We sell ready-made loading cells to machine shops from a catalogue, and buy in the robot for each. We want our own six-axis handling arm for moving trays of parts between machine tools.

1. It carries 10 kg. The load's centre lies up to 135 mm beside the tool flange's axis and 80 mm in front of the flange. A plain tray fork comes with the arm.
2. The centre of the wrist reaches at least 1,300 mm from the base's vertical axis. The base turns at least 140° each way.
3. Base, shoulder and elbow turn at 150°/s or more, the three wrist axes at 240°/s or more.
4. The tool flange returns to a taught position within ±0.1 mm.
5. It bolts to our floor plates: four M16 on a 270 mm square. Customers' grippers need a tool face to ISO 9409-1-50-4-M6.
6. It runs from our present cabinet: six 200 V three-phase servo drives and 24 V DC. Grippers need switched air at 6 bar on the forearm.
7. After a power cut it holds its pose, and knows its position on restart.
8. It stands among splashing coolant: IP54.
9. With its fork it weighs at most 200 kg, for our customers' hoists.
10. If control fails, the base's turning is stopped mechanically. It then goes back to work without being taken apart.
11. Greasing and battery changes are done where it stands.
12. We need 300 a year, at no more than €15,000 each without the cabinet. We are machinists and fitters; two fitters are free for this product, and all tooling together may cost €60,000.

The designer's answer:

**What the load asks of each axis**

The load's centre lies 125 + 80 = 205 mm from the wrist centre along the tool axis and 135 mm beside it, so √(205² + 135²) = 245 mm away. That is 24 N m at the bend axis J5. With the wrist's and fork's own weight it is about 30 N m, and J4 sees the same when the wrist is bent sideways. J6 carries 98 × 0.135 = 13 N m, and about 0.6 N m from the lopsided fork.

The shoulder is harder. With estimated masses and levers at full stretch, J2 holds 9.81 × (10×1.57 + 3×1.46 + 4×1.35 + 15×1.06 + 20×0.72 + 18×0.28) ≈ 597 N m: load, tool with its flange, wrist, forearm, elbow, upper arm. J3 holds about 230 N m.

**Links longer than the reach asked for**

The shoulder stands 155 mm forward of the base axis. The upper arm is 615 mm long, and the wrist centre lies 690 mm along a forearm set 165 mm above the elbow axis. Stretched, that makes 155 + 615 + 709 = 1,479 mm. At 1,300 mm the elbow is still bent to about 120°, so the arm works clear of its dead-straight position.

The upper arm hangs on one side of the shoulder. A fork round the shoulder would share the load, but needs a second bearing line and a wider casting. The J2 reducer's own angular-contact bearings take the overhang and most of J1's peak torque as tilt; whether one side is enough must be checked against their limit.

**Three main axes on bought reducers**

J2 has a 1.5 kW motor and a 161:1 cycloidal reducer: 4.77 × 161 × 0.8 gives 614 N m, limited to the reducer's 600. A 750 W motor would give 308 N m, about half the need. J3 has that smaller motor at 126:1, for 240 N m.

J1 carries no weight moment, only acceleration. Its 1.5 kW motor stands beside the axis and drives a hollow reducer through an 83:22 spur pair, 122.6:1 in all. Stretched and loaded, the arm has about 85 kg m² round J1. The peak of 1,225 N m brings it to 200°/s in about 0.24 s. The hollow centre is why the motor stands aside: seven cables and tubes rise there.

Twelve M10 screws on a 96 mm circle hold the upper arm. At J2's peak of 1,500 N m each must hold 1,500 / 0.048 / 12 = 2.6 kN by friction, or 17 kN of preload at a coefficient of 0.15. Class 12.9 allows about 44 kN, but the aluminium under the washers then bears 200 N/mm²; the preload must lie between.

**Iron below the shoulder, aluminium beyond it**

Each extra kilogram at the elbow costs J2 about 7 N m, and there are 3 N m to spare. So upper arm, elbow, forearm and wrist are A356 aluminium. Base and turret don't load J2, and are cast iron.

At 300 a year, all nine cast shapes are sand cast. I expect one pressure die for a part as large as the elbow to take most of the €60,000. Sand asks for 1.5° of draft and 3 mm of stock on machined faces. Flat covers are laser cut and need no tooling.

**One strain wave size for the whole wrist**

A hollow reducer on the J4 axis would avoid a gear pair. But the cost limit favours one size of plain strain wave unit for J4, J5 and J6: 900 a year of one size. So J4's unit sits 75 mm to the side and drives a 45:30 pair, 75:1 in all. The unit limits J4 to 37 N m.

The price is play that no reducer divides down. Both gears are ground, and the plate that carries the pinion swings about a dowel to set the mesh. At most 0.03 mm remains at a 45 mm radius, which is 0.08 mm at the flange when J5 is bent square.

The forearm turns on a steel tube in two angular-contact bearings, 73.5 mm apart between centres. The overhang puts about 120 N m on them, or 1.6 kN at the rear one.

**Wrist motors in the forearm**

A J6 motor inside the wrist would save two mitre pairs and a belt, but its cables would then flex through J5's ±130°. I put both motors in the forearm. Each drives a mitre pair and a belt under a side cover. J5 reduces 80:1 and gives 34 N m. J6 has a further mitre pair, reduces 44/30 × 50 = 73:1 and gives 16 N m. Each belt has its own eccentric idler.

**A stop that is meant to bend**

The loaded arm carries about 520 J at full J1 speed. J1's gears and rotor, at an estimated 16 kg m² round J1, bring another ½ × 16 × 3.49² = 97 J. A drive that still pushes at its peak adds 1,225 × 0.157 = 192 J over the stop's 9° of J1. Together that is 809 J.

A rigid stop would pass the shock into the reducer. Instead, a lug 4° beyond the travel meets a soft steel pin, 29 mm thick, which bends: 1,747 N m through 30° (0.52 rad) takes 914 J. A 24 mm pin would take only 518 J. The pin's foot is 38 mm thick and sits 45 mm deep in a 70 mm boss, so it lifts out afterwards. With J1 at 90° it stands behind a small hatch and is held by one screw.

**Cables, air and memory**

The seven lines fill 42 % of the 41 mm lined bore at J1, and twist over 450 mm. J3 to J6 are fed through a 30 mm conduit outside the upper arm. Its tightest bend is estimated at 70 mm radius, against 60 allowed. Six lines twist over 370 mm through the J4 tube. Air ends at a valve on the forearm.

Every motor has a brake and an absolute encoder. A board behind the connector plate is drilled for the holders of two lithium cells, so that one can be changed at a time.

**Building and servicing it**

The J1 reducer goes into the turret, which is lowered onto the base by eyebolts and screwed from below. J2 and the upper arm follow, then the elbow, built on the bench. Wrist and forearm are also built on the bench. The forearm's tube is pushed into the elbow and clamped from behind by one nut; then the J4 drive goes in and its mesh is set.

J1 to J4 have a grease nipple and an outlet each. The wrist's four grease rooms have two plugs each, and half of these plugs lie under the forearm covers. They are filled by hand at 0.3 bar at most, which is all that the lip seals bear.

**Check against the brief**

1. Load: J4, J5 and J6 meet it, with 30 of 37, 30 of 34 and 14 of 16 N m. J2 (597 of 600) and J3 (230 of 240) aren't shown to: on estimated masses there is almost no margin. The links must be weighed and, if need be, lightened; to be tested. In the middle of the fork's prongs, 235 mm out, J6 carries only 6.7 kg.
2. Reach and turn: met, 1,479 mm and ±160°.
3. Speed: met by the ratings, 174°/s at the slowest main axis and 272°/s at the slowest wrist axis.
4. Repeatability: to be tested. J1's spur pair alone allows 0.16 / 83 / 32.5 × 1,600 = 0.1 mm in all at full stretch. With J4's 0.08 mm that nearly fills the ±0.1 mm; the reducers' lost motion must still be added.
5. Floor bolts and tool face: met, with four 18 mm holes on a 270 mm square and four M6 on a 50 mm circle.
6. Supply and air: met in voltage, at 200 V and 24 V; the valve's pressure limit must be named. The cabinet's drives must give J1 and J2 26 A at peak, which is still to be asked.
7. Power cut: brakes and absolute encoders are on all six axes; the cells and their holders aren't in the model yet. J2's brake needs 597 / 161 = 3.7 N m, to be compared with its catalogue; holding at full stretch is to be tested.
8. IP54: gaskets, lip seals and O-rings are in place; to be tested.
9. Mass: 174 kg by estimate; to be weighed.
10. Overrun: not met yet. By the sum the pin stops the arm even while the drive still pushes, with 809 J against the pin's 914 J. The blow loads J1's reducer sideways with 1,747 / 0.037 = 47 kN, and a folded arm stops more sharply than a stretched one. The stretched arm slows at (47,000 × 0.132 − 1,225) / (85 + 16) = 49 rad/s², which throws the load sideways with 10 × 49 × 1.68 = 820 N. That tilts J2's reducer and, with J5's axis upright, puts 820 × 0.205 = 168 N m on J5, against its peak of 74. That overloads J5, and with the load above their axes J4 and J6 are overloaded too: the stop must yield over a longer path, or all three get stronger reducers. Whether the reducers of all axes stay fit for work is to be tested in both poses, with pin and hatch. The other axes have only software limits.
11. Service: greasing is met, though wrist and upper arm need covers off, and the wrist a patient hand. Battery changes aren't shown until the cells are drawn.
12. Cost and tooling: not costed. Sand patterns, flat sheet and the shared reducer size serve them; setting the J4 mesh costs fitter's time. Quotes and a trial build must come first: two fitters have about a day and a half of work between them for each arm.

design.py (build123d, millimetres) builds the pieces and their assembly, and ends with product, the parts list, where each made piece names the folder of its shop programs. Its other words: bodies: what moves as one, the first standing still; joins: how the copies of a body hold; joints: a tree, each at 0 in the pose drawn; couples: gears, screws, belts and cables; cables: drawn only; order: each copy with the way it comes from, and how far; show: about six seconds of the product at work; stands: false if it is held, hung or bolted down; mounted: what a wall, door or bench holds; yearly: how many are made in a year; spec: the ratings, loads, sizes and flows of such a product; drives: what moves each axis; tools: tool points with their payload. Part 1 of 5:

FILE: design.py
import math
from functools import cache
from typing import NamedTuple

from build123d import *


# ---------------------------------------------------------------- Axes
# Every link is drawn with x forward, y to the robot's left and z up, as it stands at its zero marks.
J2_X, J2_Z = 155, 460  # shoulder axis, from the foot of the J1 axis
UPPER_ARM = 615
ELBOW_OFFSET = 165  # J4 line above the J3 axis
FOREARM = 690  # J3 to the wrist centre, along the J4 line
FLANGE_X = 125  # wrist centre to the tool flange
POSE = {"J1": 25, "J2": 24, "J3": 14, "J4": 0, "J5": 60, "J6": 0}
TRAVEL = {"J1": (-160, 160), "J2": (-80, 145), "J3": (-145, 75), "J4": (-190, 190), "J5": (-130, 130), "J6": (-360, 360)}

AT_BASE = Rot(0, 0, -90)
AT_TURRET = AT_BASE * Rot(0, 0, POSE["J1"])
AT_ARM = AT_TURRET * Pos(J2_X, 0, J2_Z) * Rot(0, POSE["J2"], 0)
AT_ELBOW = AT_ARM * Pos(0, 0, UPPER_ARM) * Rot(0, POSE["J3"], 0) * Pos(0, 0, ELBOW_OFFSET)
AT_FOREARM = AT_ELBOW * Rot(POSE["J4"], 0, 0)
AT_WRIST = AT_FOREARM * Pos(FOREARM, 0, 0) * Rot(0, POSE["J5"], 0)
AT_FLANGE = AT_WRIST * Rot(POSE["J6"], 0, 0)

# ---------------------------------------------------------------- Shop standards
STOCK = 3  # on cast faces that are machined
DRAFT = 1.5
PRINT = 25  # how far a core stands out of its casting
LEAD_IN = 0.6
EDGE_BREAK = 0.3  # the programs take it off the open edges of the links' machined faces
FIT = 0.04  # comes off every pilot and spigot
ROUND, FULL, BOXY = 0.55, 0.75, 0.92  # how full a lofted section is
PITCH = {3: 0.5, 4: 0.7, 5: 0.8, 6: 1, 8: 1.25, 10: 1.5, 12: 1.75}
CLEARANCE = {3: 3.4, 4: 4.5, 5: 5.5, 6: 6.6, 8: 9, 10: 11}
TAP_DRILL = {3: 2.5, 4: 3.3, 5: 4.2, 6: 5, 8: 6.8, 10: 8.5, 12: 10.2}
COUNTERBORE = {3: 6.5, 4: 8, 5: 9.5, 6: 11, 8: 15, 10: 18}
CAP_HEAD = {3: (5.5, 2.5), 4: (7, 3), 5: (8.5, 4), 6: (10, 5), 8: (13, 6), 10: (16, 8), 12: (18, 10)}  # ISO 4762: head, key
WASHER = {4: (4.3, 12, 1), 5: (5.3, 10, 1), 6: (6.4, 18, 1.6), 8: (8.4, 16, 1.6), 10: (10.5, 20, 2)}  # ISO 7089, and ISO 7093 for M4 and M6: bore, outside, thickness
GASKET, GASKET_SET = 1, 0.8  # rubber sheet: as cut, and as screwed down
DOWEL_D, DOWEL, DOWEL_PLAY = 6, 16, 0.02  # ISO 2338, and its play in a hole that slides over it
# A diamond pin clocks a part that a pilot or a round dowel already centres. Its head bears on two lands, which are set square to the line to that centre,
# so that the hole may lie 0.07 nearer or further
DIAMOND_HEAD, DIAMOND_LAND, DIAMOND_ANGLE = 5.98, 1.5, 60
KEYWAY = {2: 1, 4: 1.8, 5: 2.3, 6: 2.8, 8: 3.3}  # DIN 6885: depth in the hub, by width
MARK = 6  # width of the zero marks, and of the gauge that is laid in both marks of an axis to master it
O_RING_CORD, O_RING_GROOVE = 2, (1.5, 2.8)  # depth and width
PILOT_CORD, PILOT_STEP = 1.5, (1.15, 2.1)  # the O-ring round a short pilot lies in a step at the mouth of its bore
PILOT_GROOVE = (1.25, 2.15)  # and in a groove of a long one: depth and width
WAYS = {"+X": ((1, 0, 0), (0, 1, 0)), "-X": ((-1, 0, 0), (0, 1, 0)), "+Y": ((0, 1, 0), (1, 0, 0)),
        "-Y": ((0, -1, 0), (1, 0, 0)), "+Z": ((0, 0, 1), (1, 0, 0)), "-Z": ((0, 0, -1), (1, 0, 0))}
ON_FLOOR = (Align.CENTER, Align.CENTER, Align.MIN)


def facing(way, x=0, y=0, z=0):
    """The plane through a point that looks one way."""
    return Plane((x, y, z), x_dir=WAYS[way][1], z_dir=WAYS[way][0])


def polar(radius, angle):
    return radius * math.cos(math.radians(angle)), radius * math.sin(math.radians(angle))


def ring(circle, count, start=0):
    return tuple(polar(circle / 2, start + 360 * k / count) for k in range(count))


def corners(width, height):
    return tuple((a * width / 2, b * height / 2) for a, b in ((1, 1), (-1, 1), (-1, -1), (1, -1)))


def turned(profile, on=Plane.XY):
    """A solid of revolution about the plane's normal, from (diameter, height) or (diameter, height, corner radius)."""
    with BuildPart() as solid:
        with BuildSketch(Plane(on.origin, x_dir=on.x_dir, z_dir=-on.y_dir)) as outline:
            Polygon(*[(p[0] / 2, p[1]) for p in profile], align=None)
            for d, z, radius in (p for p in profile if len(p) > 2):
                fillet(outline.vertices().sort_by_distance((d / 2, z, 0))[0], radius)
        revolve(axis=Axis(on.origin, on.z_dir))
    return solid.part


def drawn(outline, on, height, taper=0, radius=0):
    """An outline drawn up from a plane, with draft and a rounded top edge."""
    with BuildPart() as solid:
        with BuildSketch(on):
            add(outline)
        extrude(amount=height, taper=taper)
        if radius:
            fillet(solid.faces().sort_by(Axis(on.origin, on.z_dir))[-1].edges(), radius)
    return solid.part


def pad(width, height, radius, at=(0, 0)):
    with BuildSketch() as outline:
        with Locations(at):
            RectangleRounded(width, height, radius)
    return outline.sketch


def draft_off(on, length, half):
    """What comes off a cast face that stands across the parting, which runs along the plane's x."""
    fall = half * math.tan(math.radians(DRAFT))
    with BuildPart() as wedges:
        with BuildSketch(Plane(on.origin, x_dir=on.y_dir, z_dir=on.x_dir)):
            Polygon((0, 0), (half, -fall), (half, 3), (-half, 3), (-half, -fall), align=None)
        extrude(amount=length / 2, both=True)
    return wedges.part


def hull(*circles):
    """The outline round two circles (diameter, u) that lie on one line."""
    (d1, u1), (d2, u2) = circles
    angle = math.degrees(math.acos((d1 - d2) / 2 / (u2 - u1)))
    (a, b), (c, d) = polar(d1 / 2, angle), polar(d2 / 2, angle)
    way = math.copysign(1, u2 - u1)
    with BuildSketch() as outline:
        with BuildLine():
            Line((u1 + a, b), (u2 + c, d))
            ThreePointArc((u2 + c, d), (u2 + way * d2 / 2, 0), (u2 + c, -d))
            Line((u2 + c, -d), (u1 + a, -b))
            ThreePointArc((u1 + a, -b), (u1 - way * d1 / 2, 0), (u1 + a, b))
        make_face()
    return outline.sketch


def wraps(circles):
    """Where a taut line meets each circle (u, v, radius) on its way round them, and how far it follows it, in degrees; a negative radius presses on it from outside."""
    normals = [math.degrees(math.atan2(v2 - v1, u2 - u1) - math.acos((r1 - r2) / math.hypot(u2 - u1, v2 - v1))) for (u1, v1, r1), (u2, v2, r2) in zip(circles, circles[1:] + circles[:1])]
    return [(normals[k - 1], (normals[k] - normals[k - 1]) % 360 - 360 * (circle[2] < 0)) for k, circle in enumerate(circles)]


def band(circles, out=0):
    """The outline inside that line, or inside one that runs so far outside it."""
    arcs = [[Vector(u, v) + Vector(polar(r + out, start + angle * k)) for k in (0, 0.5, 1)] for (u, v, r), (start, angle) in zip(circles, wraps(circles))]
    with BuildSketch() as outline:
        with BuildLine():
            for arc, following in zip(arcs, arcs[1:] + arcs[:1]):
                ThreePointArc(*arc)
                Line(arc[2], following[0])
        make_face()
    return outline.sketch


def section(s, u0, u1, v0, v1, full, uc, vc, skew=0):
    """Four quadrants between u0, u1, v0 and v1 at height s: widest at vc, tallest at uc, and v leaning by skew along u."""
    quadrants = [[(u, vc), (u, vc + (v - vc) * full), (uc + (u - uc) * full, v), (uc, v)][::way]
                 for u, v, way in ((u1, v1, 1), (u0, v1, -1), (u0, v0, 1), (u1, v0, -1))]
    return Wire([Edge.make_bezier(*[(u, v + skew * (u - uc), s) for u, v in points]) for points in quadrants])


def lofted(rows, on=Plane.XY, count=18):
    """A smooth solid through rows (s, u0, u1, v0, v1, full, uc, vc), laid at even steps on curves that never overshoot."""
    steps = [math.hypot(b[0] - a[0], max(abs(q - p) for p, q in zip(a[1:5], b[1:5]))) for a, b in zip(rows, rows[1:])]
    rates = [[(q - p) / h for p, q in zip(a, b)] for a, b, h in zip(rows, rows[1:], steps)]
    slopes = [rates[0], *([2 * p * q / (p + q) if p * q > 0 else 0 for p, q in zip(a, b)] for a, b in zip(rates, rates[1:])), rates[-1]]
    sections = []
    for i in range(count):
        s, k = i * sum(steps) / (count - 1), 0
        while k < len(steps) - 1 and s > steps[k]:
            s, k = s - steps[k], k + 1
        t, h = s / steps[k], steps[k]
        row = [(1 + 2 * t) * (1 - t) ** 2 * a + t * (1 - t) ** 2 * h * p + t * t * (3 - 2 * t) * b + t * t * (t - 1) * h * q
               for a, b, p, q in zip(rows[k], rows[k + 1], slopes[k], slopes[k + 1])]
        sections.append(on * section(*row))
    return Solid.make_loft(sections)


def inside(rows, wall):
    """The rows of the room behind a wall."""
    slope = lambda k, i: ((b := rows[min(k + 1, len(rows) - 1)])[i] - (a := rows[max(k - 1, 0)])[i]) / (b[0] - a[0])
    return [(r[0], *(r[i] + wall * math.hypot(1, slope(k, i)) * (1 if i % 2 else -1) for i in range(1, 5)), *r[5:]) for k, r in enumerate(rows)]


def broken(profile, size=0.5):
    """A turned profile (diameter, height) with a chamfer at each outside corner, or the one that a corner names."""
    points = [Vector(p[0] / 2, p[1]) for p in profile]
    sense = sum(a.cross(b).Z for a, b in zip(points, points[1:] + points[:1]))
    out = []
    for k, here in enumerate(points):
        back, on = (points[k - 1] - here).normalized(), (points[(k + 1) % len(points)] - here).normalized()
        chamfer_size = profile[k][2] if len(profile[k]) > 2 else size
        is_edge = here.X > 0 and chamfer_size and on.cross(back).Z * sense > 0 and abs(on.dot(back)) < 0.1
        out += [here + back * chamfer_size, here + on * chamfer_size] if is_edge else [here]
    return [(round(2 * p.X, 3), round(p.Y, 3)) for p in out]


# ---------------------------------------------------------------- Machined features; each lies on a plane that looks at the spindle
def seen_from(feature, place):
    """The same feature in the coordinates of a piece that stands at that place."""
    return feature._replace(on=Plane(place.inverse() * feature.on.location))


class Bore(NamedTuple):
    """A round seat from its floor up to a mouth with a lead-in."""
    on: Plane
    d: float
    rise: float
    lead: float = LEAD_IN

    def cutters(self):
        mouth = [(self.d, self.rise - self.lead), (self.d + 2 * self.lead, self.rise)] if self.lead else [(self.d, self.rise)]
        return [turned([(0, 0), (self.d, 0), *mouth, (0, self.rise)], self.on)]


class Pocket(NamedTuple):
    """All that lies above a floor inside an outline: a face, a recess or a window."""
    on: Plane
    outline: Sketch
    rise: float

    def cutters(self):
        return [drawn(self.outline, self.on, self.rise)]


class Holes(NamedTuple):
    """Plain holes down from a plane; flat at the bottom where they are counterbores or spot faces."""
    on: Plane
    spots: tuple
    d: float
    depth: float

    def cutters(self):
        hole = turned([(0, 0), (self.d, 0), (self.d, -self.depth), (0, -self.depth)])
        return [self.on.location * Pos(*spot) * hole for spot in self.spots]


class Taps(NamedTuple):
    """Tapped holes down from a plane, drilled deeper than the thread and ending in the drill's point."""
    on: Plane
    spots: tuple
    m: float
    depth: float
    drilled: float
    fine: float = 0

    @property
    def pitch(self):
        return self.fine or PITCH[self.m]

    @property
    def drill(self):
        return self.m - self.fine if self.fine else TAP_DRILL[self.m]

    def cutters(self):
        point = self.drill / 2 / math.tan(math.radians(70))
        hole = turned([(0, 0), (self.m, 0), (self.m, -self.depth), (self.drill, -self.depth), (self.drill, -self.drilled), (0, -self.drilled - point)])
        return [self.on.location * Pos(*spot) * hole for spot in self.spots]

    def threads(self, wall=math.inf):
        at = lambda spot, z: [round(v, 3) for v in self.on.from_local_coords((*spot, z))]
        return [{"male": False, "d": self.m, "pitch": self.pitch, "from": at(spot, 0), "to": at(spot, -min(self.depth, wall))} for spot in self.spots]


class Screws(NamedTuple):
    """A set of cap screws whose heads bear on a plane and that clamp a grip."""
    on: Plane
    spots: tuple
    m: int
    length: int
    grip: float

    def holes(self, over=0):
        return Holes(self.on.offset(over), self.spots, CLEARANCE[self.m], self.grip + over)

    def sunk(self, depth):
        return Holes(self.on.offset(depth), self.spots, COUNTERBORE[self.m], depth)

    def taps(self, through=0):
        depth = through + 2 * PITCH[self.m] if through else self.length - self.grip + 2 * PITCH[self.m]
        return Taps(self.on.offset(-self.grip), self.spots, self.m, depth, depth + 2 * PITCH[self.m])

    def on_washers(self):
        thick = WASHER[self.m][2]
        return self._replace(on=self.on.offset(thick), grip=self.grip + thick)

    def spot_faces(self):
        return Holes(self.on.offset(STOCK), self.spots, WASHER[self.m][1] + 1, STOCK)


class Dowels(NamedTuple):
    """Blind reamed holes down from a plane, each gripping half of a dowel."""
    on: Plane
    spots: tuple
    d: float = DOWEL_D - 0.03
    depth: float = DOWEL / 2
    under: float = 1.2  # how much deeper the drill goes

    def cutters(self):
        drill, floor = round(self.d - 0.3, 1), -self.depth - self.under
        hole = turned([(0, 0), (self.d, 0), (self.d, -self.depth), *[(drill, -self.depth)] * bool(self.under), (drill, floor), (0, floor - 1)])
        return [self.on.location * Pos(*spot) * hole for spot in self.spots]

    def mates(self, thick, play=0):
        """The reamed holes through the plate that is laid over them."""
        return Holes(self.on.offset(thick), self.spots, DOWEL_D + play, thick)

    def only(self, k):
        return self._replace(spots=(self.spots[k],))


class Key(NamedTuple):
    """A parallel key, DIN 6885 A, sunk into the side toward +x of a shaft along z."""
    width: int
    height: int
    length: int
    sunk: float

    @property
    def proud(self):
        return self.height - self.sunk

    def at(self, shaft, z):
        return facing("+X", shaft / 2 - self.sunk, 0, z).location * Rot(0, 0, 90)

    def seat(self, shaft, z):
        return Pocket(Plane(self.at(shaft, z)), pad(self.length, self.width, self.width / 2 - 0.01), self.sunk + 0.1)


def zero_mark(on, angle, inner, outer, depth=5):
    """A notch in the rim of a joint's face, from one radius out to another; at the axis's zero it lines up with the one across the joint."""
    return Pocket(Plane(on.offset(-depth).location * Rot(0, 0, angle)), pad(outer - inner, MARK, MARK / 2 - 0.2, ((inner + outer) / 2, 0)), depth)


def sealed_pilot(mouth, d, depth):
    """The bore for a pilot, and the step at its mouth for the pilot's O-ring."""
    deep, wide = PILOT_STEP
    return Bore(mouth.offset(-depth), d, depth - deep, 0.3), Bore(mouth.offset(-deep), d + 2 * wide, deep, 0)


def port(on, spot, m, fine, wall):
    """A fine thread right through a wall."""
    return Taps(on, (spot,), m, wall + 2 * fine, wall + 4 * fine, fine)


def channel(on, spot, m, fine, length):
    """A drilled way for grease, with a fine thread at its mouth."""
    return Taps(on, (spot,), m, m + 2 * fine, length, fine)


def spot_face(taps, d, depth=STOCK):
    return Holes(taps.on.offset(depth), taps.spots, d, depth)


def cut(*features, place=None):
    """Takes features out of the part that is being built."""
    add([c for f in features for c in (seen_from(f, place) if place else f).cutters()], mode=Mode.SUBTRACT)


# ---------------------------------------------------------------- Bought drives
class Plug(NamedTuple):
    """A keyed circular plug with a screw coupling."""
    name: str
    m: int
    d: int
    length: int
    deep: int  # its socket on the motor, along the plug
    grams: int

    @property
    def socket(self):
        return self.d + 2


LARGE_PLUG = Plug("keyed M23 power plug, 630 V 30 A, 3 phases, earth and brake pair", 23, 27, 62, 26, 120)
MIDDLE_PLUG = Plug("keyed M15 power plug, 630 V 14 A, 3 phases, earth and brake pair", 15, 19, 42, 17, 35)
POWER_PLUG = Plug("M-coded M12 power plug, 630 V 8 A, 3 phases, earth and brake pair", 12, 15, 26, 17, 22)
ENCODER_PLUG = Plug("keyed M8 shielded encoder plug, 6 pins", 8, 10, 18, 12, 7)
PLUG_THREAD, ENCODER_CAP = 6, 0.76


class Servo(NamedTuple):
    """AC servo motor with brake and absolute encoder: flange on z = 0, shaft up, sockets on the side toward +x; its plugs point along lead."""
    name: str
    frame: int
    pilot: int
    circle: int
    m: int
    screw: int
    flange: float
    shaft: int
    reach: int
    key: int  # width; 0 where the key is a piece of its own
    stator: int
    brake: int
    encoder: int
    grams: int
    lead: tuple
    power: Plug

    @property
    def length(self):
        return self.stator + self.brake + self.encoder

    def screws(self, at):
        return Screws(Plane(at * Pos(0, 0, -self.flange) * Rot(180, 0, 0)), ring(self.circle, 4, 45), self.m, self.screw, self.flange)

    def socket(self, plug):
        """Where the power or the encoder plug seats."""
        size, beside = plug.socket, 9 * abs(self.lead[2])
        if plug is self.power:
            middle = Vector(self.frame / 2 + size / 2 - 0.5, beside, size / 2 + 1 - self.stator)
        else:
            middle = Vector(ENCODER_CAP * self.frame / 2 + size / 2 - 0.5, -beside * 2 / 3, -self.stator - self.brake - size / 2 - 1)
        return Plane(middle + Vector(self.lead) * (plug.deep - PLUG_THREAD * abs(self.lead[1])) / 2, x_dir=(1, 0, 0), z_dir=self.lead)


SERVO_1500 = Servo("AC servo motor 200 V 1.5 kW, 4.77 N m, 24 V brake, shaft seal, 23 bit absolute encoder, thermal protector read through the encoder", 100, 95, 115, 8, 20, 8, 19, 45, 6, 104, 34, 30, 5600, (0, 1, 0), LARGE_PLUG)
SERVO_750 = Servo("AC servo motor 200 V 750 W, 2.39 N m, 24 V brake, shaft seal, 23 bit absolute encoder, thermal protector read through the encoder", 80, 70, 90, 6, 20, 8, 19, 35, 6, 78, 34, 24, 2900, (0, -1, 0), LARGE_PLUG)
SERVO_400 = Servo("AC servo motor 200 V 400 W, 1.27 N m, 24 V brake, shaft seal, 23 bit absolute encoder, thermal protector read through the encoder", 60, 50, 70, 4, 16, 7, 14, 30, 5, 65, 29, 20, 1500, (0, -1, 0), MIDDLE_PLUG)
SERVO_200 = Servo("AC servo motor 200 V 200 W, 0.64 N m, 24 V brake, shaft seal, 23 bit absolute encoder, thermal protector read through the encoder", 60, 50, 70, 4, 16, 7, 11, 30, 0, 44, 24, 20, 1100, (0, 0, -1), POWER_PLUG)
SERVO_100 = Servo("AC servo motor 200 V 100 W, 0.32 N m, up to 6000 rpm, 24 V brake, shaft seal, 23 bit absolute encoder, thermal protector read through the encoder", 40, 30, 46, 4, 12, 5, 8, 25, 0, 46, 24, 18, 550, (0, 1, 0), POWER_PLUG)
SERVO_PILOT, SERVO_SHOULDER = 3, 4


class Cycloidal(NamedTuple):
    """Two-stage cycloidal reducer on its own angular-contact bearings: output face on z = 0, input end up."""
    name: str
    ratio: float
    carrier: int
    body: int
    rim: int
    length: int
    rim_from: int
    rim_to: int
    bore: int
    case_bolts: tuple  # circle, count, thread, length
    output_bolts: tuple
    grams: int

    def case_screws(self, at):
        circle, count, m, length = self.case_bolts
        return Screws(Plane(at * Pos(0, 0, self.rim_from) * Rot(180, 0, 0)), ring(circle, count, 180 / count), m, length, self.rim_to - self.rim_from)

    @property
    def output_taps(self):
        circle, count, m, length = self.output_bolts
        return Taps(facing("-Z"), ring(circle, count, 180 / count), m, 2 * m, 2 * m + 4)

    @property
    def o_rings(self):
        """Middle diameter and height of the O-ring round the case and of the one in the output face."""
        return (self.body - 2 * O_RING_GROOVE[0] + O_RING_CORD, self.rim_to + 10), (self.bore + 12, O_RING_GROOVE[0] - O_RING_CORD / 2)

    def dowel(self, at):
        """It stands in the link, between two output screws, and clocks the carrier."""
        return Dowels(Plane(at), ((self.output_bolts[0] / 2, 0),))

    def output_screws(self, at, grip):
        circle, count, m, length = self.output_bolts
        return Screws(Plane(at * Pos(0, 0, -grip) * Rot(180, 0, 0)), ring(circle, count, 180 / count), m, length, grip)


REDUCER_1 = Cycloidal("hollow cycloidal reducer size 50, 32.5 to 1, 490 N m", 32.5, 150, 182, 222, 68, 24, 46, 72, (204, 12, 8, 35), (118, 10, 10, 30), 14600)
REDUCER_2 = Cycloidal("cycloidal reducer size 60, 161 to 1, 600 N m", 161, 122, 151, 183, 70, 18, 40, 36, (168, 16, 8, 35), (96, 12, 10, 40), 8900)
REDUCER_3 = Cycloidal("cycloidal reducer size 25, 126 to 1, 245 N m", 126, 92, 113, 133, 62, 16, 34, 36, (123, 16, 5, 30), (68, 10, 8, 35), 3800)
INPUT_GEAR_Z = 19  # where the input gear starts, behind the output face

# Strain wave unit, size 20, on its own crossed roller bearing: input side of the flange on z = 0, output up
WAVE_RIM, WAVE_FLANGE, WAVE_BODY, WAVE_BODY_Z = 93, 7, 72, 25
WAVE_OUTPUT, WAVE_LENGTH, WAVE_PLATE, WAVE_CUP = 62, 29, 10, (50, 54)
WAVE_RECESS, WAVE_CENTRE, WAVE_H7, WAVE_SPIGOT = 66, 24, 0.02, 2.5  # pilots at the input and at the output; the latter is drawn at the top of its H7
WAVE_SHAFT_END, WAVE_HUB_Z, WAVE_WEB = 16, 3.5, 4
WAVE_RING, WAVE_SCREW = ring(82, 8, 22.5), (4, 22)  # the screw serves at J4 and at J5
WAVE_OUTER, WAVE_INNER, WAVE_PINS = ring(48, 4, 45), ring(36, 4), ring(48, 2, 112.5)
WAVE_TAPS = Taps(facing("+Z", z=WAVE_LENGTH), WAVE_OUTER + WAVE_INNER, 5, 8.5, 8.7)
WAVE_O_RINGS = ((WAVE_BODY - 2 * O_RING_GROOVE[0] + O_RING_CORD, 12), (WAVE_RECESS + 6, O_RING_GROOVE[0] - O_RING_CORD / 2))  # round the body and in the input face: middle diameter, height
WAVE_GRAMS = (560, 330, 90)
J4_WAVE, J5_WAVE, J6_WAVE = 50, 80, 50


class Bearing(NamedTuple):
    name: str
    bore: int
    outside: int
    width: int
    race: float  # over the inner ring
    grams: int

    @property
    def seat(self):
        """The bore that grips the outer ring: K7."""
        return self.outside - 0.01

    @property
    def journal(self):
        """The shaft that grips the inner ring: k5 in the small sizes, m5 in the large."""
        return self.bore + (0.005 if self.bore < 20 else 0.015)

    @property
    def floating_seat(self):
        """The bore in which the outer ring slides to its own place: H7."""
        return self.outside + 0.02

    @property
    def clamped_journal(self):
        """The shaft onto which the inner ring is pushed by hand, to be clamped by a nut: h5."""
        return self.bore - 0.005


BEARING_628 = Bearing("deep groove ball bearing 628, 8 x 24 x 8", 8, 24, 8, 12.8, 17)
BEARING_6900 = Bearing("BEARING 6900", 10, 22, 6, 13.8, 10)
BEARING_6900_2RS = BEARING_6900._replace(name="deep groove ball bearing 6900-2RS, 10 x 22 x 6")
BEARING_6003 = Bearing("BEARING 6003", 17, 35, 10, 23, 39)  # bought with seals, 2RS
BEARING_6912 = Bearing("deep groove ball bearing 6912, 60 x 85 x 13", 60, 85, 13, 68, 190)
BEARING_7912 = Bearing("sealed angular contact ball bearing 7912, 25 degrees, 60 x 85 x 13", 60, 85, 13, 68, 190)
BEARING_7914 = Bearing("sealed angular contact ball bearing 7914, 25 degrees, 70 x 100 x 16", 70, 100, 16, 80.5, 340)
BEARING_6814 = Bearing("deep groove ball bearing 6814-2RS, 70 x 90 x 10", 70, 90, 10, 77, 135)
SEAL_J1, SEAL_J4_REAR, SEAL_J4_FRONT, SEAL_J6 = (50, 72, 8), (45, 62, 8), (80, 100, 10), (60, 72, 7)
SEAL_SHAFT, SEAL_J5_INPUT = (10, 19, 7), (10, 22, 7)
GREASE_PORT, WRIST_PORT, UNION_PORT = (10, 1), (8, 1), (12, 1)  # M10x1, M8x1, M12x1
CONDUIT, CONDUIT_PORT = 30, (32, 1.5)  # corrugated polyurethane robot conduit, 25 inside, for bends down to a radius of 60 in motion


class Gland(NamedTuple):
    port: tuple
    across: int
    height: int
    cables: tuple  # the thinnest and the thickest that it grips
    grams: int


class Lead(NamedTuple):
    """A line of the harness: its diameter as bought, its height in the base's clamp, and the angle at which it stands in the guard tube."""
    d: int
    level: float
    angle: int

    @property
    def spot(self):
        return polar(GUARD_RINGS[self.d > AIR_LINE.d], self.angle)


SMALL_GLAND, TRUNK_GLAND = Gland((16, 1.5), 19, 24, (4.5, 10), 7), Gland((20, 1.5), 24, 28, (7, 13), 12)
GUARD_RINGS = (16.5, 11.5)  # radii of the thin and of the thick lines in the guard tube
# The signal trunk holds four screened encoder lines of 6 x 0.14 mm2 and the valve's pair; the power trunk 4 x 1, 4 x 0.75 and 8 x 0.5 mm2 and four brake pairs in one screen;
# the J1 and J2 cables 4 x 2.5 mm2 and a brake pair each. They fill 48 % of the conduit and, with the thin lines, 42 % of the guard tube's liner
AIR_LINE, SIGNAL_TRUNK, POWER_TRUNK, J1_POWER, J2_POWER, J2_ENCODER, J1_ENCODER = HARNESS = (
    Lead(6, 33, 290), Lead(11, 43, 335), Lead(12, 56, 245), Lead(13, 70, 155), Lead(13, 84.5, 65), Lead(6, 95.5, 20), Lead(6, 103, 110))

# ---------------------------------------------------------------- Base
FOOT, FOOT_H, FOOT_BOLTS = 342, 20, 270
BASE_D, BASE_H, BASE_WALL = 318, 149, 12
BASE_PAD = (115, 161, 132)  # flat front: width, distance from the axis, height
BACK_X, BACK_W, BACK_H = -260, 220, 140  # connector housing
J1_SEAT_Z, J1_DECK = 147, 16
J1_MARK_ANGLE = 120
J1_REDUCER_AT = Pos(0, 0, J1_SEAT_Z)
GUARD_SEAT, GUARD_BORE, GUARD_TOP = 52, 44, 274
# The turret's lug meets the stop pin 4 degrees beyond each end of J1's range, 37 above the deck. The pin is soft and is meant to bend: at 1747 N m (47 kN at the lug)
# it takes 914 J in 30 degrees of bend, or 9 degrees of J1. The stretched, loaded arm at full speed brings 809 J, with its rotor and a drive that still pushes. Its thick foot stays straight, and is kept down by a washer.
# With J1 at 90 degrees the pin stands behind the turret's hatch, where it is looked at after every overrun, lifted out of its greased seat and renewed
STOP_R, STOP_D, STOP_FOOT, STOP_H, STOP_SUNK, STOP_BOSS = 132, 29, 38, 101, 45, (70, 89)  # boss: diameter, underside
LEDGE_W, LEDGE_Z, FLOOR_T = 14, (8, 22), 2  # the ledge round the opening in the sole, and the cover under it
BACK_ON = facing("-X", BACK_X, 0, 69)
PANEL_ON = BACK_ON.offset(GASKET_SET)
PANEL, PANEL_T, PANEL_WINDOW = (192, 116), 6, (166, 88)

J1_OUTPUT_SCREWS = REDUCER_1.output_screws(J1_REDUCER_AT, J1_DECK)
STOP_SEAT = Bore(facing("+Z", -STOP_R, 0, BASE_H - STOP_SUNK), STOP_FOOT, STOP_SUNK)
STOP_SCREW = Screws(facing("+Z", -STOP_R, 0, BASE_H), (polar(25.5, 60),), 6, 12, 0)
PANEL_SCREWS = Screws(PANEL_ON.offset(PANEL_T), tuple((u, v) for u in (-89, -30, 30, 89) for v in (51, -51)), 5, 14, PANEL_T + GASKET_SET)
J1_DOWEL = REDUCER_1.dowel(J1_REDUCER_AT)._replace(d=DOWEL_D - 0.01)  # iron bears less grip


def base_opening(inset=0):
    """The outline of the base's room at the sole."""
    radius, half = BASE_D / 2 - BASE_WALL - inset, BACK_W / 2 - BASE_WALL - inset
    with BuildSketch() as outline:
        Circle(radius)
        with Locations((BACK_X + BASE_WALL + inset, 0)):
            RectangleRounded(200, 2 * half, 26 - inset, align=(Align.MIN, Align.CENTER))
        fillet([outline.vertices().sort_by_distance((-math.sqrt(radius ** 2 - half ** 2), y, 0))[0] for y in (half, -half)], 12 + inset)
    return outline.sketch


FLOOR_ON = facing("-Z", z=LEDGE_Z[0])
FLOOR_CIRCLE = BASE_D - 2 * BASE_WALL - LEDGE_W
FLOOR_SPOTS = (*(polar(FLOOR_CIRCLE / 2, 30 * k) for k in range(-4, 5)), *((x, side * (BACK_W - 2 * BASE_WALL - LEDGE_W) / 2) for x in (-145, -215) for side in (1, -1)),
               *((BACK_X + BASE_WALL + LEDGE_W / 2, y) for y in (35, -35)))
FLOOR_SCREWS = Screws(FLOOR_ON.offset(FLOOR_T + GASKET_SET), FLOOR_SPOTS, 4, 10, FLOOR_T + GASKET_SET)
BASE_RECESS = Pocket(FLOOR_ON, base_opening(), LEDGE_Z[0])
DECK_ON = facing("-Z", z=J1_SEAT_Z - J1_DECK)
J1_DRAIN = channel(DECK_ON, polar(35, -144), *WRIST_PORT, J1_DECK + 1)  # under the reducer, inside its O-ring; a hose leads to the outlet
AIR_PORT, J1_OUTLET = (port(facing("+Y", -205, BACK_W / 2 - STOCK - 1, z), (0, 0), *UNION_PORT, BASE_WALL) for z in (AIR_LINE.level, 72))
UNION_SEATS = tuple(spot_face(taps, 22, 5) for taps in (AIR_PORT, J1_OUTLET))
HARNESS_X, HARNESS_CLAMP, HARNESS_FOOT = 106, (22, 20, 105), (56, 6)  # the clamp at the fixed end of the length that J1 twists
HARNESS_AT = DECK_ON.location * Pos(HARNESS_X, 0)
HARNESS_SCREWS = Screws(Plane(HARNESS_AT).offset(HARNESS_FOOT[1]), ((0, 20), (0, -20)), 5, 14, HARNESS_FOOT[1])
BASE_HARNESS_SEAT = Pocket(Plane(HARNESS_AT), pad(HARNESS_CLAMP[0] + 2, HARNESS_FOOT[0] + 2, 7), STOCK + 1)
BASE_MARK = zero_mark(facing("+Z", z=BASE_H), J1_MARK_ANGLE, 147, 164)
BASE_SOLE = Pocket(facing("-Z"), pad(FOOT + 100, FOOT + 10, 5, (-45, 0)), STOCK + 1)
BASE_UNDERSIDE = Bore(DECK_ON, 146, STOCK + 1, 0)
BASE_GUARD_BORE = Bore(facing("-Z", z=J1_SEAT_Z + 1), GUARD_SEAT, J1_DECK + 1)
BASE_ANCHORS = Holes(facing("-Z"), corners(FOOT_BOLTS, FOOT_BOLTS), 18, FOOT_H + 1)
BASE_DOWELS = Holes(facing("-Z"), ((156, 104), (156, -104)), 10, FOOT_H + 1)
BASE_TOP = Bore(facing("+Z", z=BASE_H), BASE_D + 4, STOCK + 1, 0)
BASE_PILOT = Bore(facing("+Z", z=J1_SEAT_Z), REDUCER_1.carrier, BASE_H - J1_SEAT_Z)
BASE_SPOT_FACES = Holes(facing("+Z", z=FOOT_H + 1), BASE_ANCHORS.spots, 32, 3)
BASE_BACK = Pocket(BACK_ON, pad(BACK_W + 10, BACK_H + 20, 5), 2 * STOCK + 2)
BASE_WINDOW = Pocket(BACK_ON.offset(-20), pad(*PANEL_WINDOW, 11), 20)

PLUG_SPOTS = ((-62, 0), (1, 0))  # on the connector plate, a finger's room apart and with their levers turned outward
PLUG_FLANGE, PLUG_HOLES, PLUG_CUT = (43, 93, 5), (32, 83), (35, 60)  # size 10 B bulkhead housing
PLUG_SCREWS = Screws(PANEL_ON.offset(PANEL_T + PLUG_FLANGE[2]), tuple((u + a, v + b) for u, v in PLUG_SPOTS for a, b in corners(*PLUG_HOLES)), 4, 10, PLUG_FLANGE[2])
BOARD, BOARD_T, BOARD_U, BOARD_HOLES, STANDOFF = (56, 80), 1.6, 52, (46, 70), 10
BOARD_AT, BOARD_PLUG = PANEL_ON.location * Pos(BOARD_U, 0, -STANDOFF) * Rot(180, 0, 0), (-20, 0)
BOARD_CELLS, CELL_PEGS = (-1, 17.5), ((6, 23.25), (-6, -23.25))  # two AA holders
STANDOFF_SPOTS = tuple((BOARD_U + u, v) for u, v in corners(*BOARD_HOLES))
BOARD_SCREWS = Screws(Plane(BOARD_AT).offset(BOARD_T), corners(*BOARD_HOLES), 3, 6, BOARD_T)
EARTH_SPOT, EARTH_TAG = (-30, 10), 0.8
EARTH_AT = PANEL_ON.location * Pos(*EARTH_SPOT) * Rot(180, 0, 0)
BASE_EARTH_AT = DECK_ON.location * Pos(-40, 0) * Rot(0, 0, 180)  # on bare metal under the deck
EARTH_SCREW, BASE_EARTH_SCREW = (Screws(Plane(at).offset(EARTH_TAG), ((0, 0),), 5, length, EARTH_TAG) for at, length in ((EARTH_AT, 6), (BASE_EARTH_AT, 8)))

# ---------------------------------------------------------------- Turret
DRUM_D, DRUM_Z, DRUM_TOP, DRUM_WALL = 330, 152, 283, 10
DECK_UNDER, LUG_Z = 259, 186
POCKET_X, POCKET_W = DRUM_D / 2 - 12, 46  # floor and width of the oval pocket in the drum's front
SHOULDER_D, SHOULDER_Y = 206, (-131, -56)
J2_OUTPUT_Y, J2_MOTOR_Y, J2_BOSS_D = -137, -42, 146
J1_MODULE, J1_WHEEL_TEETH, J1_PINION_TEETH = 2, 83, 22
J1_CENTRES = J1_MODULE * (J1_WHEEL_TEETH + J1_PINION_TEETH) / 2
J1_MOTOR_ANGLE, J1_MOTOR_Z, J1_WHEEL_Z, J1_SEAL_Z = 165, 280, 226, 272
ENTRY_Z, ENTRY_T = 286, 10  # the rubber plug by which the cables leave the guard tube
J1_INPUT = (54, 66, 100, 10)  # centre gear of the reducer: bore, spigot, flange, its thickness
J1_BEARING_Z = DECK_UNDER - 1 - BEARING_6912.width  # the centre gear's second bearing, above the wheel
TOWER = [  # z, x from and to, y from and to, fullness, widest lines, skew
    (268, -44, 152, -112, -2, 0.58, 54, -57, 0.56), (284, -40, 150, -110, -8, 0.58, 55, -59, 0.55), (298, -24, 152, -110, -18, 0.6, 64, -64, 0.48),
    (325, -2, 166, -115, -32, 0.66, 82, -73, 0.3), (365, 24, 202, -124, -48, 0.76, 113, -86, 0.1), (415, 47, 238, -127, -58, 0.86, 142, -92, 0.01),
    (460, 60, 248, -127, -61, 0.9, 154, -94, 0)]
TOWER_WALL, TOWER_WINDOW = 13, (92, 328, 60, 40)  # x, z, length, height
BOX_AT = facing("-Y", -90, -168, 223).location  # cable box on its pad
BOX, BOX_DEPTH, BOX_WALL = (84, 112), 72, 5
HATCH, HATCH_T, HATCH_OPENING = (100, 118), 2, (72, 106)  # over the notch in the skirt by which the stop pin comes out
HATCH_ON = facing("+Y", 0, DRUM_D / 2 + 1, DRUM_Z + HATCH[1] / 2)

J1_MOTOR_SPOT = polar(J1_CENTRES, J1_MOTOR_ANGLE)
J1_MOTOR_AT = Pos(*J1_MOTOR_SPOT, J1_MOTOR_Z) * Rot(0, 0, J1_MOTOR_ANGLE - 90) * Rot(180, 0, 0)
J1_WHEEL_AT = Pos(0, 0, J1_WHEEL_Z) * Rot(0, 0, J1_MOTOR_ANGLE)
J1_PINION_AT = Pos(*J1_MOTOR_SPOT, J1_WHEEL_Z - 2) * Rot(0, 0, J1_MOTOR_ANGLE - 90)
J2_REDUCER_AT = facing("+Y", J2_X, J2_OUTPUT_Y, J2_Z).location
J2_MOTOR_AT = facing("-Y", J2_X, J2_MOTOR_Y, J2_Z).location * Rot(0, 0, 180)
J1_CASE_SCREWS, J2_CASE_SCREWS = REDUCER_1.case_screws(J1_REDUCER_AT), REDUCER_2.case_screws(J2_REDUCER_AT)
J1_MOTOR_SCREWS, J2_MOTOR_SCREWS = SERVO_1500.screws(J1_MOTOR_AT), SERVO_1500.screws(J2_MOTOR_AT)
J1_WHEEL_SCREWS = Screws(Plane(J1_WHEEL_AT).offset(10), ring(84, 6), 6, 20, 10)
J2_END_SCREW = Screws(facing("-Y", J2_X, J2_OUTPUT_Y + INPUT_GEAR_Z, J2_Z), ((0, 0),), 6, 45, J2_MOTOR_Y - SERVO_1500.reach - J2_OUTPUT_Y - INPUT_GEAR_Z)
BOX_SCREWS = Screws(Plane(BOX_AT).offset(BOX_DEPTH - 10), corners(BOX[0] - 22, BOX[1] - 22), 5, 70, BOX_DEPTH - 10)
HATCH_SCREWS = Screws(HATCH_ON.offset(HATCH_T), corners(HATCH[0] - 14, HATCH[1] - 24), 4, 10, HATCH_T)

J1_RING_Z = J1_SEAT_Z + REDUCER_1.rim_to
TURRET_SKIRT = Bore(facing("-Z", z=DRUM_Z), DRUM_D + 120, STOCK + 2, 0)
TURRET_RING = Bore(facing("-Z", z=J1_RING_Z), REDUCER_1.rim + 6, J1_RING_Z - DRUM_Z, 0)
TURRET_PILOT = Bore(facing("-Z", z=J1_SEAT_Z + REDUCER_1.length + 2), REDUCER_1.body, REDUCER_1.length + 2 - REDUCER_1.rim_to, 1)
TURRET_MOTOR_SEAT = Pocket(Plane(Pos(*J1_MOTOR_SPOT, J1_MOTOR_Z) * Rot(0, 0, J1_MOTOR_ANGLE)), pad(106, 106, 11), 10)
TURRET_MOTOR_PILOT, TURRET_MOTOR_STEP = sealed_pilot(facing("+Z", *J1_MOTOR_SPOT, J1_MOTOR_Z), SERVO_1500.pilot, 4)
TURRET_PINION_BORE = Bore(facing("+Z", *J1_MOTOR_SPOT, J1_WHEEL_Z - 6), 54, J1_MOTOR_Z - J1_WHEEL_Z + 2, 0)
TURRET_SEAL_FACE = Bore(facing("+Z", z=ENTRY_Z), SEAL_J1[1] + 16, 7, 0)
TURRET_SEAL_BORE = Bore(facing("+Z", z=J1_SEAL_Z - SEAL_J1[2]), SEAL_J1[1], ENTRY_Z - J1_SEAL_Z + SEAL_J1[2])
TURRET_CABLE_BORE = Bore(facing("+Z", z=DECK_UNDER - 1), 56, J1_SEAL_Z - SEAL_J1[2] - DECK_UNDER + 1, 0)
TURRET_BEARING_SEAT = Bore(facing("-Z", z=DECK_UNDER), BEARING_6912.floating_seat, DECK_UNDER - J1_BEARING_Z)
# Grease goes in on one side of each reducer and out on the other. J1's vent is opened only to let the air out at the first filling
J1_INLET, J1_VENT = (port(facing("+Z", z=DRUM_TOP), polar(70, angle), *GREASE_PORT, DRUM_TOP - DECK_UNDER) for angle in (85, 60))
# Three M12 eyebolts, DIN 580 (shank 20.5) or JIS B 1168 (22), seat on their collars to lift the folded robot, or the turret alone, and are taken out for work
EYE_THREAD, EYE_SEAT, EYE_BOSS = 24, 32, (J2_X, -84, J2_Z + SHOULDER_D / 2 + 9)  # the boss keeps the drill 6 clear of the J2 reducer's bore
EYE_SPOTS = ((*polar(100, 100), DRUM_TOP - 2), (*polar(100, 220), DRUM_TOP - 2), EYE_BOSS)
TURRET_EYES = tuple(Taps(facing("+Z", *at), ((0, 0),), 12, EYE_THREAD, EYE_THREAD + 4.5) for at in EYE_SPOTS)
TURRET_EYE_FACES = tuple(spot_face(eye, EYE_SEAT, STOCK + 1) for eye in TURRET_EYES[:2])
TURRET_BOSS_FACE = Bore(TURRET_EYES[2].on, EYE_SEAT + 8, STOCK + 1, 0)
J2_RING_Y = J2_OUTPUT_Y + REDUCER_2.rim_to
SHOULDER_FACE = Bore(facing("-Y", J2_X, SHOULDER_Y[0], J2_Z), SHOULDER_D + 6, STOCK + 1, 0)
SHOULDER_RING = Bore(facing("-Y", J2_X, J2_RING_Y, J2_Z), REDUCER_2.rim + 3, J2_RING_Y - SHOULDER_Y[0])
SHOULDER_PILOT = Bore(facing("-Y", J2_X, J2_OUTPUT_Y + REDUCER_2.length + 1, J2_Z), REDUCER_2.body, REDUCER_2.length + 1 - REDUCER_2.rim_to, 1)
SHOULDER_MOTOR_FACE = Bore(facing("+Y", J2_X, J2_MOTOR_Y, J2_Z), J2_BOSS_D + 4, STOCK + 1, 0)
SHOULDER_MOTOR_PILOT, SHOULDER_MOTOR_STEP = sealed_pilot(SHOULDER_MOTOR_FACE.on, SERVO_1500.pilot, 26)
J2_INLET = port(SHOULDER_MOTOR_FACE.on, (0, -62), *GREASE_PORT, 24)
TURRET_MARKS = (zero_mark(TURRET_SKIRT.on, -J1_MARK_ANGLE, 150, 172), zero_mark(SHOULDER_FACE.on, 180, 96, 108))
TURRET_BOX_FACE = Pocket(Plane(BOX_AT), pad(BOX[0] + 16, BOX[1] + 40, 5, (0, -6)), 2 * STOCK + 2)
TURRET_POCKET = Pocket(facing("+X", POCKET_X, 0, 205), pad(POCKET_W, 24, 11.5), 13)
TURRET_HATCH_FACE = Pocket(HATCH_ON, pad(HATCH[0] + 14, HATCH[1] + 14, 5), 2 * STOCK)
TURRET_NOTCH = Pocket(facing("+Y", 0, DRUM_D / 2 - 2 * DRUM_WALL, DRUM_Z), pad(HATCH_OPENING[0], HATCH_OPENING[1] + 16, 11, (0, 8 - HATCH_OPENING[1] / 2)), 2 * DRUM_WALL + 1)

BOX_RIM = Pocket(facing("-Z", z=GASKET_SET), pad(BOX[0] + 10, BOX[1] + 10, 5), STOCK + 2)
BOX_CONDUIT_ON = facing("+X", BOX[0] / 2 - 3, -22, 38)
BOX_CONDUIT_FACE = Bore(BOX_CONDUIT_ON, 44, 4, 0)
BOX_CONDUIT_PORT = port(BOX_CONDUIT_ON, (0, 0), *CONDUIT_PORT, 9)
BOX_GLANDS_ON = facing("+Y", 0, BOX[1] / 2 - 3, 0)
BOX_GLANDS = tuple(port(BOX_GLANDS_ON, spot, *gland.port, 8) for gland, spot in ((TRUNK_GLAND, (-12, -22)), (TRUNK_GLAND, (-12, -51)), (SMALL_GLAND, (13, -36.5))))
BOX_GLAND_FACE = Pocket(BOX_GLANDS_ON, pad(56, 62, 11, (-1, -36.5)), 4)

# ---------------------------------------------------------------- Upper arm
HUB_2, HUB_3 = 101, 72  # radii at the shoulder and at the elbow
HUB_2_Y, HUB_3_Y = (-197, -136), (-144, -91)
HUB_2_FACE, HUB_3_FACE = -133, -88
J3_OUTPUT_Y = -92
ARM_WALL = 10
ARM = [  # z, half width, y from and to, fullness
    (45, 91, -199, -137, 0.9), (90, 73, -204, -139, 0.86), (140, 61, -209, -141, 0.82), (220, 55, -211, -142, 0.8), (400, 52, -211, -141, 0.8),
    (460, 53, -207, -130, 0.8), (510, 57, -192, -107, 0.8), (550, 62, -165, -94, 0.84), (584, 69, -148, -91, 0.9)]
ARM_ROOM_Z = (90, 550)
CLAMP_Z, CLAMP_Y = (140, 215, 495), -226
CLAMP, CLAMP_BOLTS = (58, 20, 20), 44  # one half: width, length along the conduit, height
ARM_WINDOWS_Z, ARM_WINDOW = (215, 345), (40, 64)
ARM_COVER_ON, ARM_COVER, ARM_COVER_T = facing("+Y", 0, -146, 280), (64, 244), 2
HUB_COVERS, HUB_COVER_T = ((148, facing("-Y", y=-194)), (113, facing("-Y", 0, -140, UPPER_ARM))), 2  # over the output screws: diameter and seat

J2_OUTPUT_AT, J3_OUTPUT_AT = facing("+Y", y=J2_OUTPUT_Y).location, facing("+Y", 0, J3_OUTPUT_Y, UPPER_ARM).location
J2_OUTPUT_SCREWS, J3_OUTPUT_SCREWS = REDUCER_2.output_screws(J2_OUTPUT_AT, 25), REDUCER_3.output_screws(J3_OUTPUT_AT, 22)  # their washers spread the preload on the aluminium
CLAMP_SCREWS = tuple(Screws(facing("-Y", 0, CLAMP_Y - 2 * CLAMP[2], z), ((-CLAMP_BOLTS / 2, 0), (CLAMP_BOLTS / 2, 0)), 5, 50, 2 * CLAMP[2]) for z in CLAMP_Z)
ARM_COVER_SCREWS = Screws(ARM_COVER_ON.offset(ARM_COVER_T), ((0, 110), (0, -110), (20, 0), (-20, 0)), 4, 8, ARM_COVER_T)
HUB_COVER_SCREWS = tuple(Screws(on.offset(HUB_COVER_T), ring(d - 10, 4, 45), 4, 10, HUB_COVER_T) for d, on in HUB_COVERS)
ARM_FACES = (Bore(facing("+Y", y=HUB_2_FACE), 2 * HUB_2, 2 * STOCK + 1, 0), Bore(facing("+Y", 0, HUB_3_FACE, UPPER_ARM), 2 * HUB_3, 2 * STOCK + 1, 0))
ARM_PILOTS = (Bore(Plane(J2_OUTPUT_AT), REDUCER_2.carrier, HUB_2_FACE - J2_OUTPUT_Y), Bore(Plane(J3_OUTPUT_AT), REDUCER_3.carrier, HUB_3_FACE - J3_OUTPUT_Y))
ARM_RECESSES = ((J2_OUTPUT_SCREWS, 126, 42), (J3_OUTPUT_SCREWS, 92, 46))  # screws, diameter, depth
ARM_DOWELS = (REDUCER_2.dowel(J2_OUTPUT_AT), REDUCER_3.dowel(J3_OUTPUT_AT))
J2_DRAIN, J3_DRAIN = ARM_DRAINS = tuple(channel(screws.on, (0, 0), *GREASE_PORT, screws.grip + 1) for screws in (J2_OUTPUT_SCREWS, J3_OUTPUT_SCREWS))
ARM_MARKS = tuple(zero_mark(face.on, 180, radius - 15, radius + 6, 10) for face, radius in zip(ARM_FACES, (HUB_2, HUB_3)))
ARM_COVER_SEAT = Pocket(ARM_COVER_ON, pad(ARM_COVER[0] + 2, ARM_COVER[1] + 2, 32), 16)
HUB_COVER_SEATS = tuple(Bore(on, d + 1, rise, 0) for (d, on), rise in zip(HUB_COVERS, (10, 22)))
ARM_CLAMP_FACES = tuple(Pocket(facing("-Y", 0, CLAMP_Y, z), pad(84, 44, 5), STOCK + 1) for z in CLAMP_Z)

# ---------------------------------------------------------------- Elbow; its origin is on the J4 line, above the J3 axis
ELBOW_D, ELBOW_Y, J3_MOTOR_Y, J3_BOSS_D = 154, (-86, 22), 30, 122
SPLIT_X, J4_X, ELBOW_WALL, ELBOW_COVER_WALL = 90, 300, 8, 4.5
ELBOW = [  # x, y from and to, z from and to, fullness, widest lines
    (SPLIT_X - STOCK, -132, 74, -80, 84, 0.84, 0, -32), (170, -132, 74, -80, 84, 0.82, 0, -22), (228, -120, 73, -80, 83, 0.75, 0, -14),
    (270, -92, 70, -77, 77, 0.64, 0, -5), (J4_X + STOCK, -64, 64, -64, 64, ROUND, 0, 0)]
ELBOW_COVER = [(-14, -92, -20, -44, 12, 0.66, -58, -18), (-8, -108, 14, -58, 36, 0.72, -44, -20), (8, -119, 46, -69, 58, 0.78, -24, -24),
               (35, -127, 65, -76, 75, 0.82, -8, -29), (62, -130, 71, -78.5, 81, 0.84, -1, -31), (SPLIT_X + STOCK, -132, 74, -80, 84, 0.84, 0, -32)]
NECK = [  # z, x from and to, y from and to, fullness, widest lines
    (-226, -4, 36, -64, 8, 0.7, 16, 0), (-204, -20, 80, -76, 13, 0.75, 28, 0), (-170, -28, 114, -80, 15, 0.78, 42, 0), (-130, -12, 137, -80, 15, 0.78, 62, 0),
    (-104, 28, 149, -79, 15, 0.78, 90, 0), (-86, 80, 158, -77, 15, 0.78, 120, 0), (-62, 97, 172, -72, 15, 0.78, 135, 0)]
NECK_ROOM = [(-160, 82, 104, -58, -4, 0.8, 93, -30), (-135, 80, 120, -62, 2, 0.8, 100, -30), (-105, 88, 134, -60, 2, 0.8, 111, -30), (-55, 112, 148, -52, 2, 0.8, 130, -30)]

CONDUIT_BOSS = [(7, -112, -80, -54, -34, FULL, -96, -44), (14, -121, -70, -66, -22, 0.88, -96, -44), (36, -123, -68, -69, -19, BOXY, -96, -44), (SPLIT_X + STOCK, -126, -66, -71, -17, BOXY, -96, -44)]
PLATE_X, PLATE_Z, PLATE, PLATE_T = 190, 98, (165, 100), 4  # equipment plate
CONDUIT_ON = facing("-Y", 36, -120, -44)
J4_MODULE, J4_WHEEL_TEETH, J4_PINION_TEETH = 2, 45, 30
J4_CENTRES = J4_MODULE * (J4_WHEEL_TEETH + J4_PINION_TEETH) / 2
DRIVE_PLATE_X, DRIVE_PLATE_T = 150, 12
DRIVE_PLATE = [(0, 0, 66), (-66, 38, 20), (-106.5, 32.5, 12), (-J4_CENTRES, 0, 50), (-106.5, -32.5, 12), (-66, -38, 20)]  # the circles that its outline runs round
# J4's spur pair follows the reducer, so both gears are pressed on the seats from which their flanks are ground, and swing the play by no more than 0.01 each way as they turn.
# The plate swings about a dowel, 0.1 each way at the pinion, and a jack screw pushes the pinion in until 0.01 is left at the tightest spot of the whole travel;
# then the plate's screws are tightened. The play is 0.02 on average and 0.03 at most (2.3 minutes of arc)
J4_BACKLASH, DRIVE_PLATE_PLAY = 0.02, 0.3
J4_WHEEL_SEAT, J4_SPIGOT = 50.02, (WAVE_CENTRE + 0.03, 7)  # ground n5 for the warmed wheel; the pinion's spigot, ground p5, and its length
GEAR_ROOM, GEAR_ROOM_SEAL = (100, 78), (106, 91)  # round the wheel and round the pinion
J4_REAR_X, J4_FRONT_X = 200, 272  # the two bearings
TUBE_BORE, TUBE_FLANGE, TUBE_FLANGE_X = 36, 112, (308, 316)
J4_NUT, J4_KEY, J4_WHEEL_X = (50, 1.5, 70, 11), Key(8, 7, 20, 4), 176

J3_REDUCER_AT = facing("+Y", 0, J3_OUTPUT_Y, -ELBOW_OFFSET).location
J3_MOTOR_AT = facing("-Y", 0, J3_MOTOR_Y, -ELBOW_OFFSET).location * Rot(0, 0, 90)
J4_AXIS = facing("+X").location
J4_WAVE_X = DRIVE_PLATE_X - WAVE_FLANGE
J4_MOTOR_X = J4_WAVE_X + WAVE_SHAFT_END - SERVO_400.reach
J4_REDUCER_AT = J4_AXIS * Pos(-J4_CENTRES, 0, J4_WAVE_X)
J4_MOTOR_AT = J4_AXIS * Pos(-J4_CENTRES, 0, J4_MOTOR_X) * Rot(0, 0, 90)
J4_PINION_AT = J4_REDUCER_AT * Pos(0, 0, WAVE_LENGTH)
DRIVE_PLATE_AT = J4_AXIS * Pos(0, 0, DRIVE_PLATE_X)
JUNCTION_AT, JUNCTION = facing("-X", DRIVE_PLATE_X, 42, 0).location, (22, 72, 18)  # harness connector
# the wrist's five cables and the air tube: diameter, place in the junction's clamp, place in the forearm's clamp
WRIST_LINES = ((6, (37, -3), (-6, -8)), (5, (46, -3), (-11, -1)), (5, (37, 5), (-8, 7)), (5, (46, 5), (-3, 12)), (3, (41.5, 1), (3, 12)), (6, None, (10, 5)))
FOREARM_CLAMP_X, LINER_WALL = (268, 280), 1.5
J3_CASE_SCREWS, J3_MOTOR_SCREWS, J4_MOTOR_SCREWS = REDUCER_3.case_screws(J3_REDUCER_AT), SERVO_750.screws(J3_MOTOR_AT), SERVO_400.screws(J4_MOTOR_AT)
J3_END_SCREW = Screws(facing("-Y", 0, J3_OUTPUT_Y + INPUT_GEAR_Z, -ELBOW_OFFSET), ((0, 0),), 6, 80, J3_MOTOR_Y - SERVO_750.reach - J3_OUTPUT_Y - INPUT_GEAR_Z)
J4_REDUCER_SCREWS = Screws(facing("-X", J4_MOTOR_X + 5, -J4_CENTRES), WAVE_RING, *WAVE_SCREW, DRIVE_PLATE_X - J4_MOTOR_X - 5)
J4_PINION_SCREWS = Screws(Plane(J4_PINION_AT).offset(13), WAVE_INNER, 5, 20, 13)
DRIVE_PLATE_SCREWS = Screws(facing("-X", DRIVE_PLATE_X), ((59, 0), *((u, side * v) for u, v in ((32, 50), (-14, 58), (-57, 53.5), (-111, 37)) for side in (1, -1))), 5, 20, DRIVE_PLATE_T)
DRIVE_PLATE_DOWEL = Dowels(facing("-X", DRIVE_PLATE_X + DRIVE_PLATE_T), ((-36, 55.5),), under=0)
J4_JACK = Taps(facing("-Y", DRIVE_PLATE_X + DRIVE_PLATE_T / 2, ELBOW[0][1]), ((0, 0),), 6, 12, 14)
JUNCTION_SCREWS = Screws(Plane(JUNCTION_AT).offset(4), ((0, JUNCTION[1] / 2 + 4), (0, -JUNCTION[1] / 2 - 4)), 3, 10, 4)
ELBOW_COVER_SCREWS = Screws(facing("-X", SPLIT_X - 30), ((50, 58), (50, -58), (-68, 64), (-68, -64)), 5, 40, 30)
PLATE_SCREWS = Screws(facing("+Z", PLATE_X, 0, PLATE_Z + PLATE_T), corners(56, 36), 6, 16, PLATE_T)
TUBE_SCREWS = Screws(facing("-X", TUBE_FLANGE_X[0]), ring(96, 8, 22.5), 6, 18, TUBE_FLANGE_X[1] - TUBE_FLANGE_X[0])

J3_RING_Y = J3_OUTPUT_Y + REDUCER_3.rim_to
ELBOW_J3_FACE = Bore(facing("-Y", 0, ELBOW_Y[0], -ELBOW_OFFSET), ELBOW_D, STOCK + 1, 0)
ELBOW_J3_RING = Bore(facing("-Y", 0, J3_RING_Y, -ELBOW_OFFSET), REDUCER_3.rim + 3, J3_RING_Y - ELBOW_Y[0])
ELBOW_J3_PILOT = Bore(facing("-Y", 0, J3_OUTPUT_Y + REDUCER_3.length + 2, -ELBOW_OFFSET), REDUCER_3.body, REDUCER_3.length + 2 - REDUCER_3.rim_to, 1)
ELBOW_MOTOR_FACE = Bore(facing("+Y", 0, J3_MOTOR_Y, -ELBOW_OFFSET), J3_BOSS_D + 4, STOCK + 1, 0)
ELBOW_MOTOR_PILOT, ELBOW_MOTOR_STEP = sealed_pilot(ELBOW_MOTOR_FACE.on, SERVO_750.pilot, 24)
J3_INLET = port(ELBOW_MOTOR_FACE.on, (-48, 0), *GREASE_PORT, 22)
ELBOW_SIDE = facing("+Y", y=71)
ELBOW_GLANDS = tuple(port(ELBOW_SIDE, (104, v), *SMALL_GLAND.port, 12) for v in (12, -14))
J4_INLET = channel(facing("+Z", 182, -J4_CENTRES, 73), (0, 0), *GREASE_PORT, 38)  # over the pinion
J4_DRAIN = port(ELBOW_SIDE, (189, 20), *GREASE_PORT, 28)  # beyond the wheel
ELBOW_SPOT_FACES = (Holes(ELBOW_SIDE.offset(4), tuple(p.spots[0] for p in ELBOW_GLANDS), 24, 4), spot_face(J4_DRAIN, 18, 4))
ELBOW_INLET_FACE = spot_face(J4_INLET, 18, 8)
ELBOW_SPLIT = Pocket(facing("-X", SPLIT_X), pad(220, 172, 5, (-29, -4)), 2 * STOCK + 2)
ELBOW_PLATE_SEAT = Pocket(facing("-X", DRIVE_PLATE_X + DRIVE_PLATE_T), band(DRIVE_PLATE, DRIVE_PLATE_PLAY), DRIVE_PLATE_X + DRIVE_PLATE_T - SPLIT_X)
ELBOW_REAR_BEARING = Bore(facing("-X", J4_REAR_X + BEARING_7912.width), BEARING_7912.seat, BEARING_7912.width)
ELBOW_NOSE = Bore(facing("+X", J4_X), 140, STOCK + 1, 0)
ELBOW_FRONT_BEARING = Bore(facing("+X", J4_FRONT_X), BEARING_7914.seat, J4_X - J4_FRONT_X, 1)
ELBOW_PLATE_FACE = Pocket(facing("+Z", PLATE_X, 0, PLATE_Z), pad(104, 84, 5), STOCK + 1)
ELBOW_MARKS = (zero_mark(ELBOW_J3_FACE.on, 180, 70, 82), zero_mark(ELBOW_NOSE.on, 90, 58, 72))
ELBOW_COVER_SEATS = ELBOW_COVER_SCREWS.sunk(2)
ELBOW_COVER_RIM = Pocket(facing("+X", SPLIT_X - GASKET_SET), pad(220, 176, 5, (-29, 2)), STOCK + 2)
ELBOW_CONDUIT_FACE = Bore(CONDUIT_ON, 44, 14, 0)
ELBOW_CONDUIT_PORT = port(CONDUIT_ON, (0, 0), *CONDUIT_PORT, 14)

# ---------------------------------------------------------------- Forearm
FOREARM_X, FOREARM_H, FOREARM_SIDE, FOREARM_EDGE, FOREARM_NECK = J4_X + 2, 128, 63, 59.5, 124
FOREARM_ROOM = (334, 108, 112, 30)  # where it starts, width, height, corner
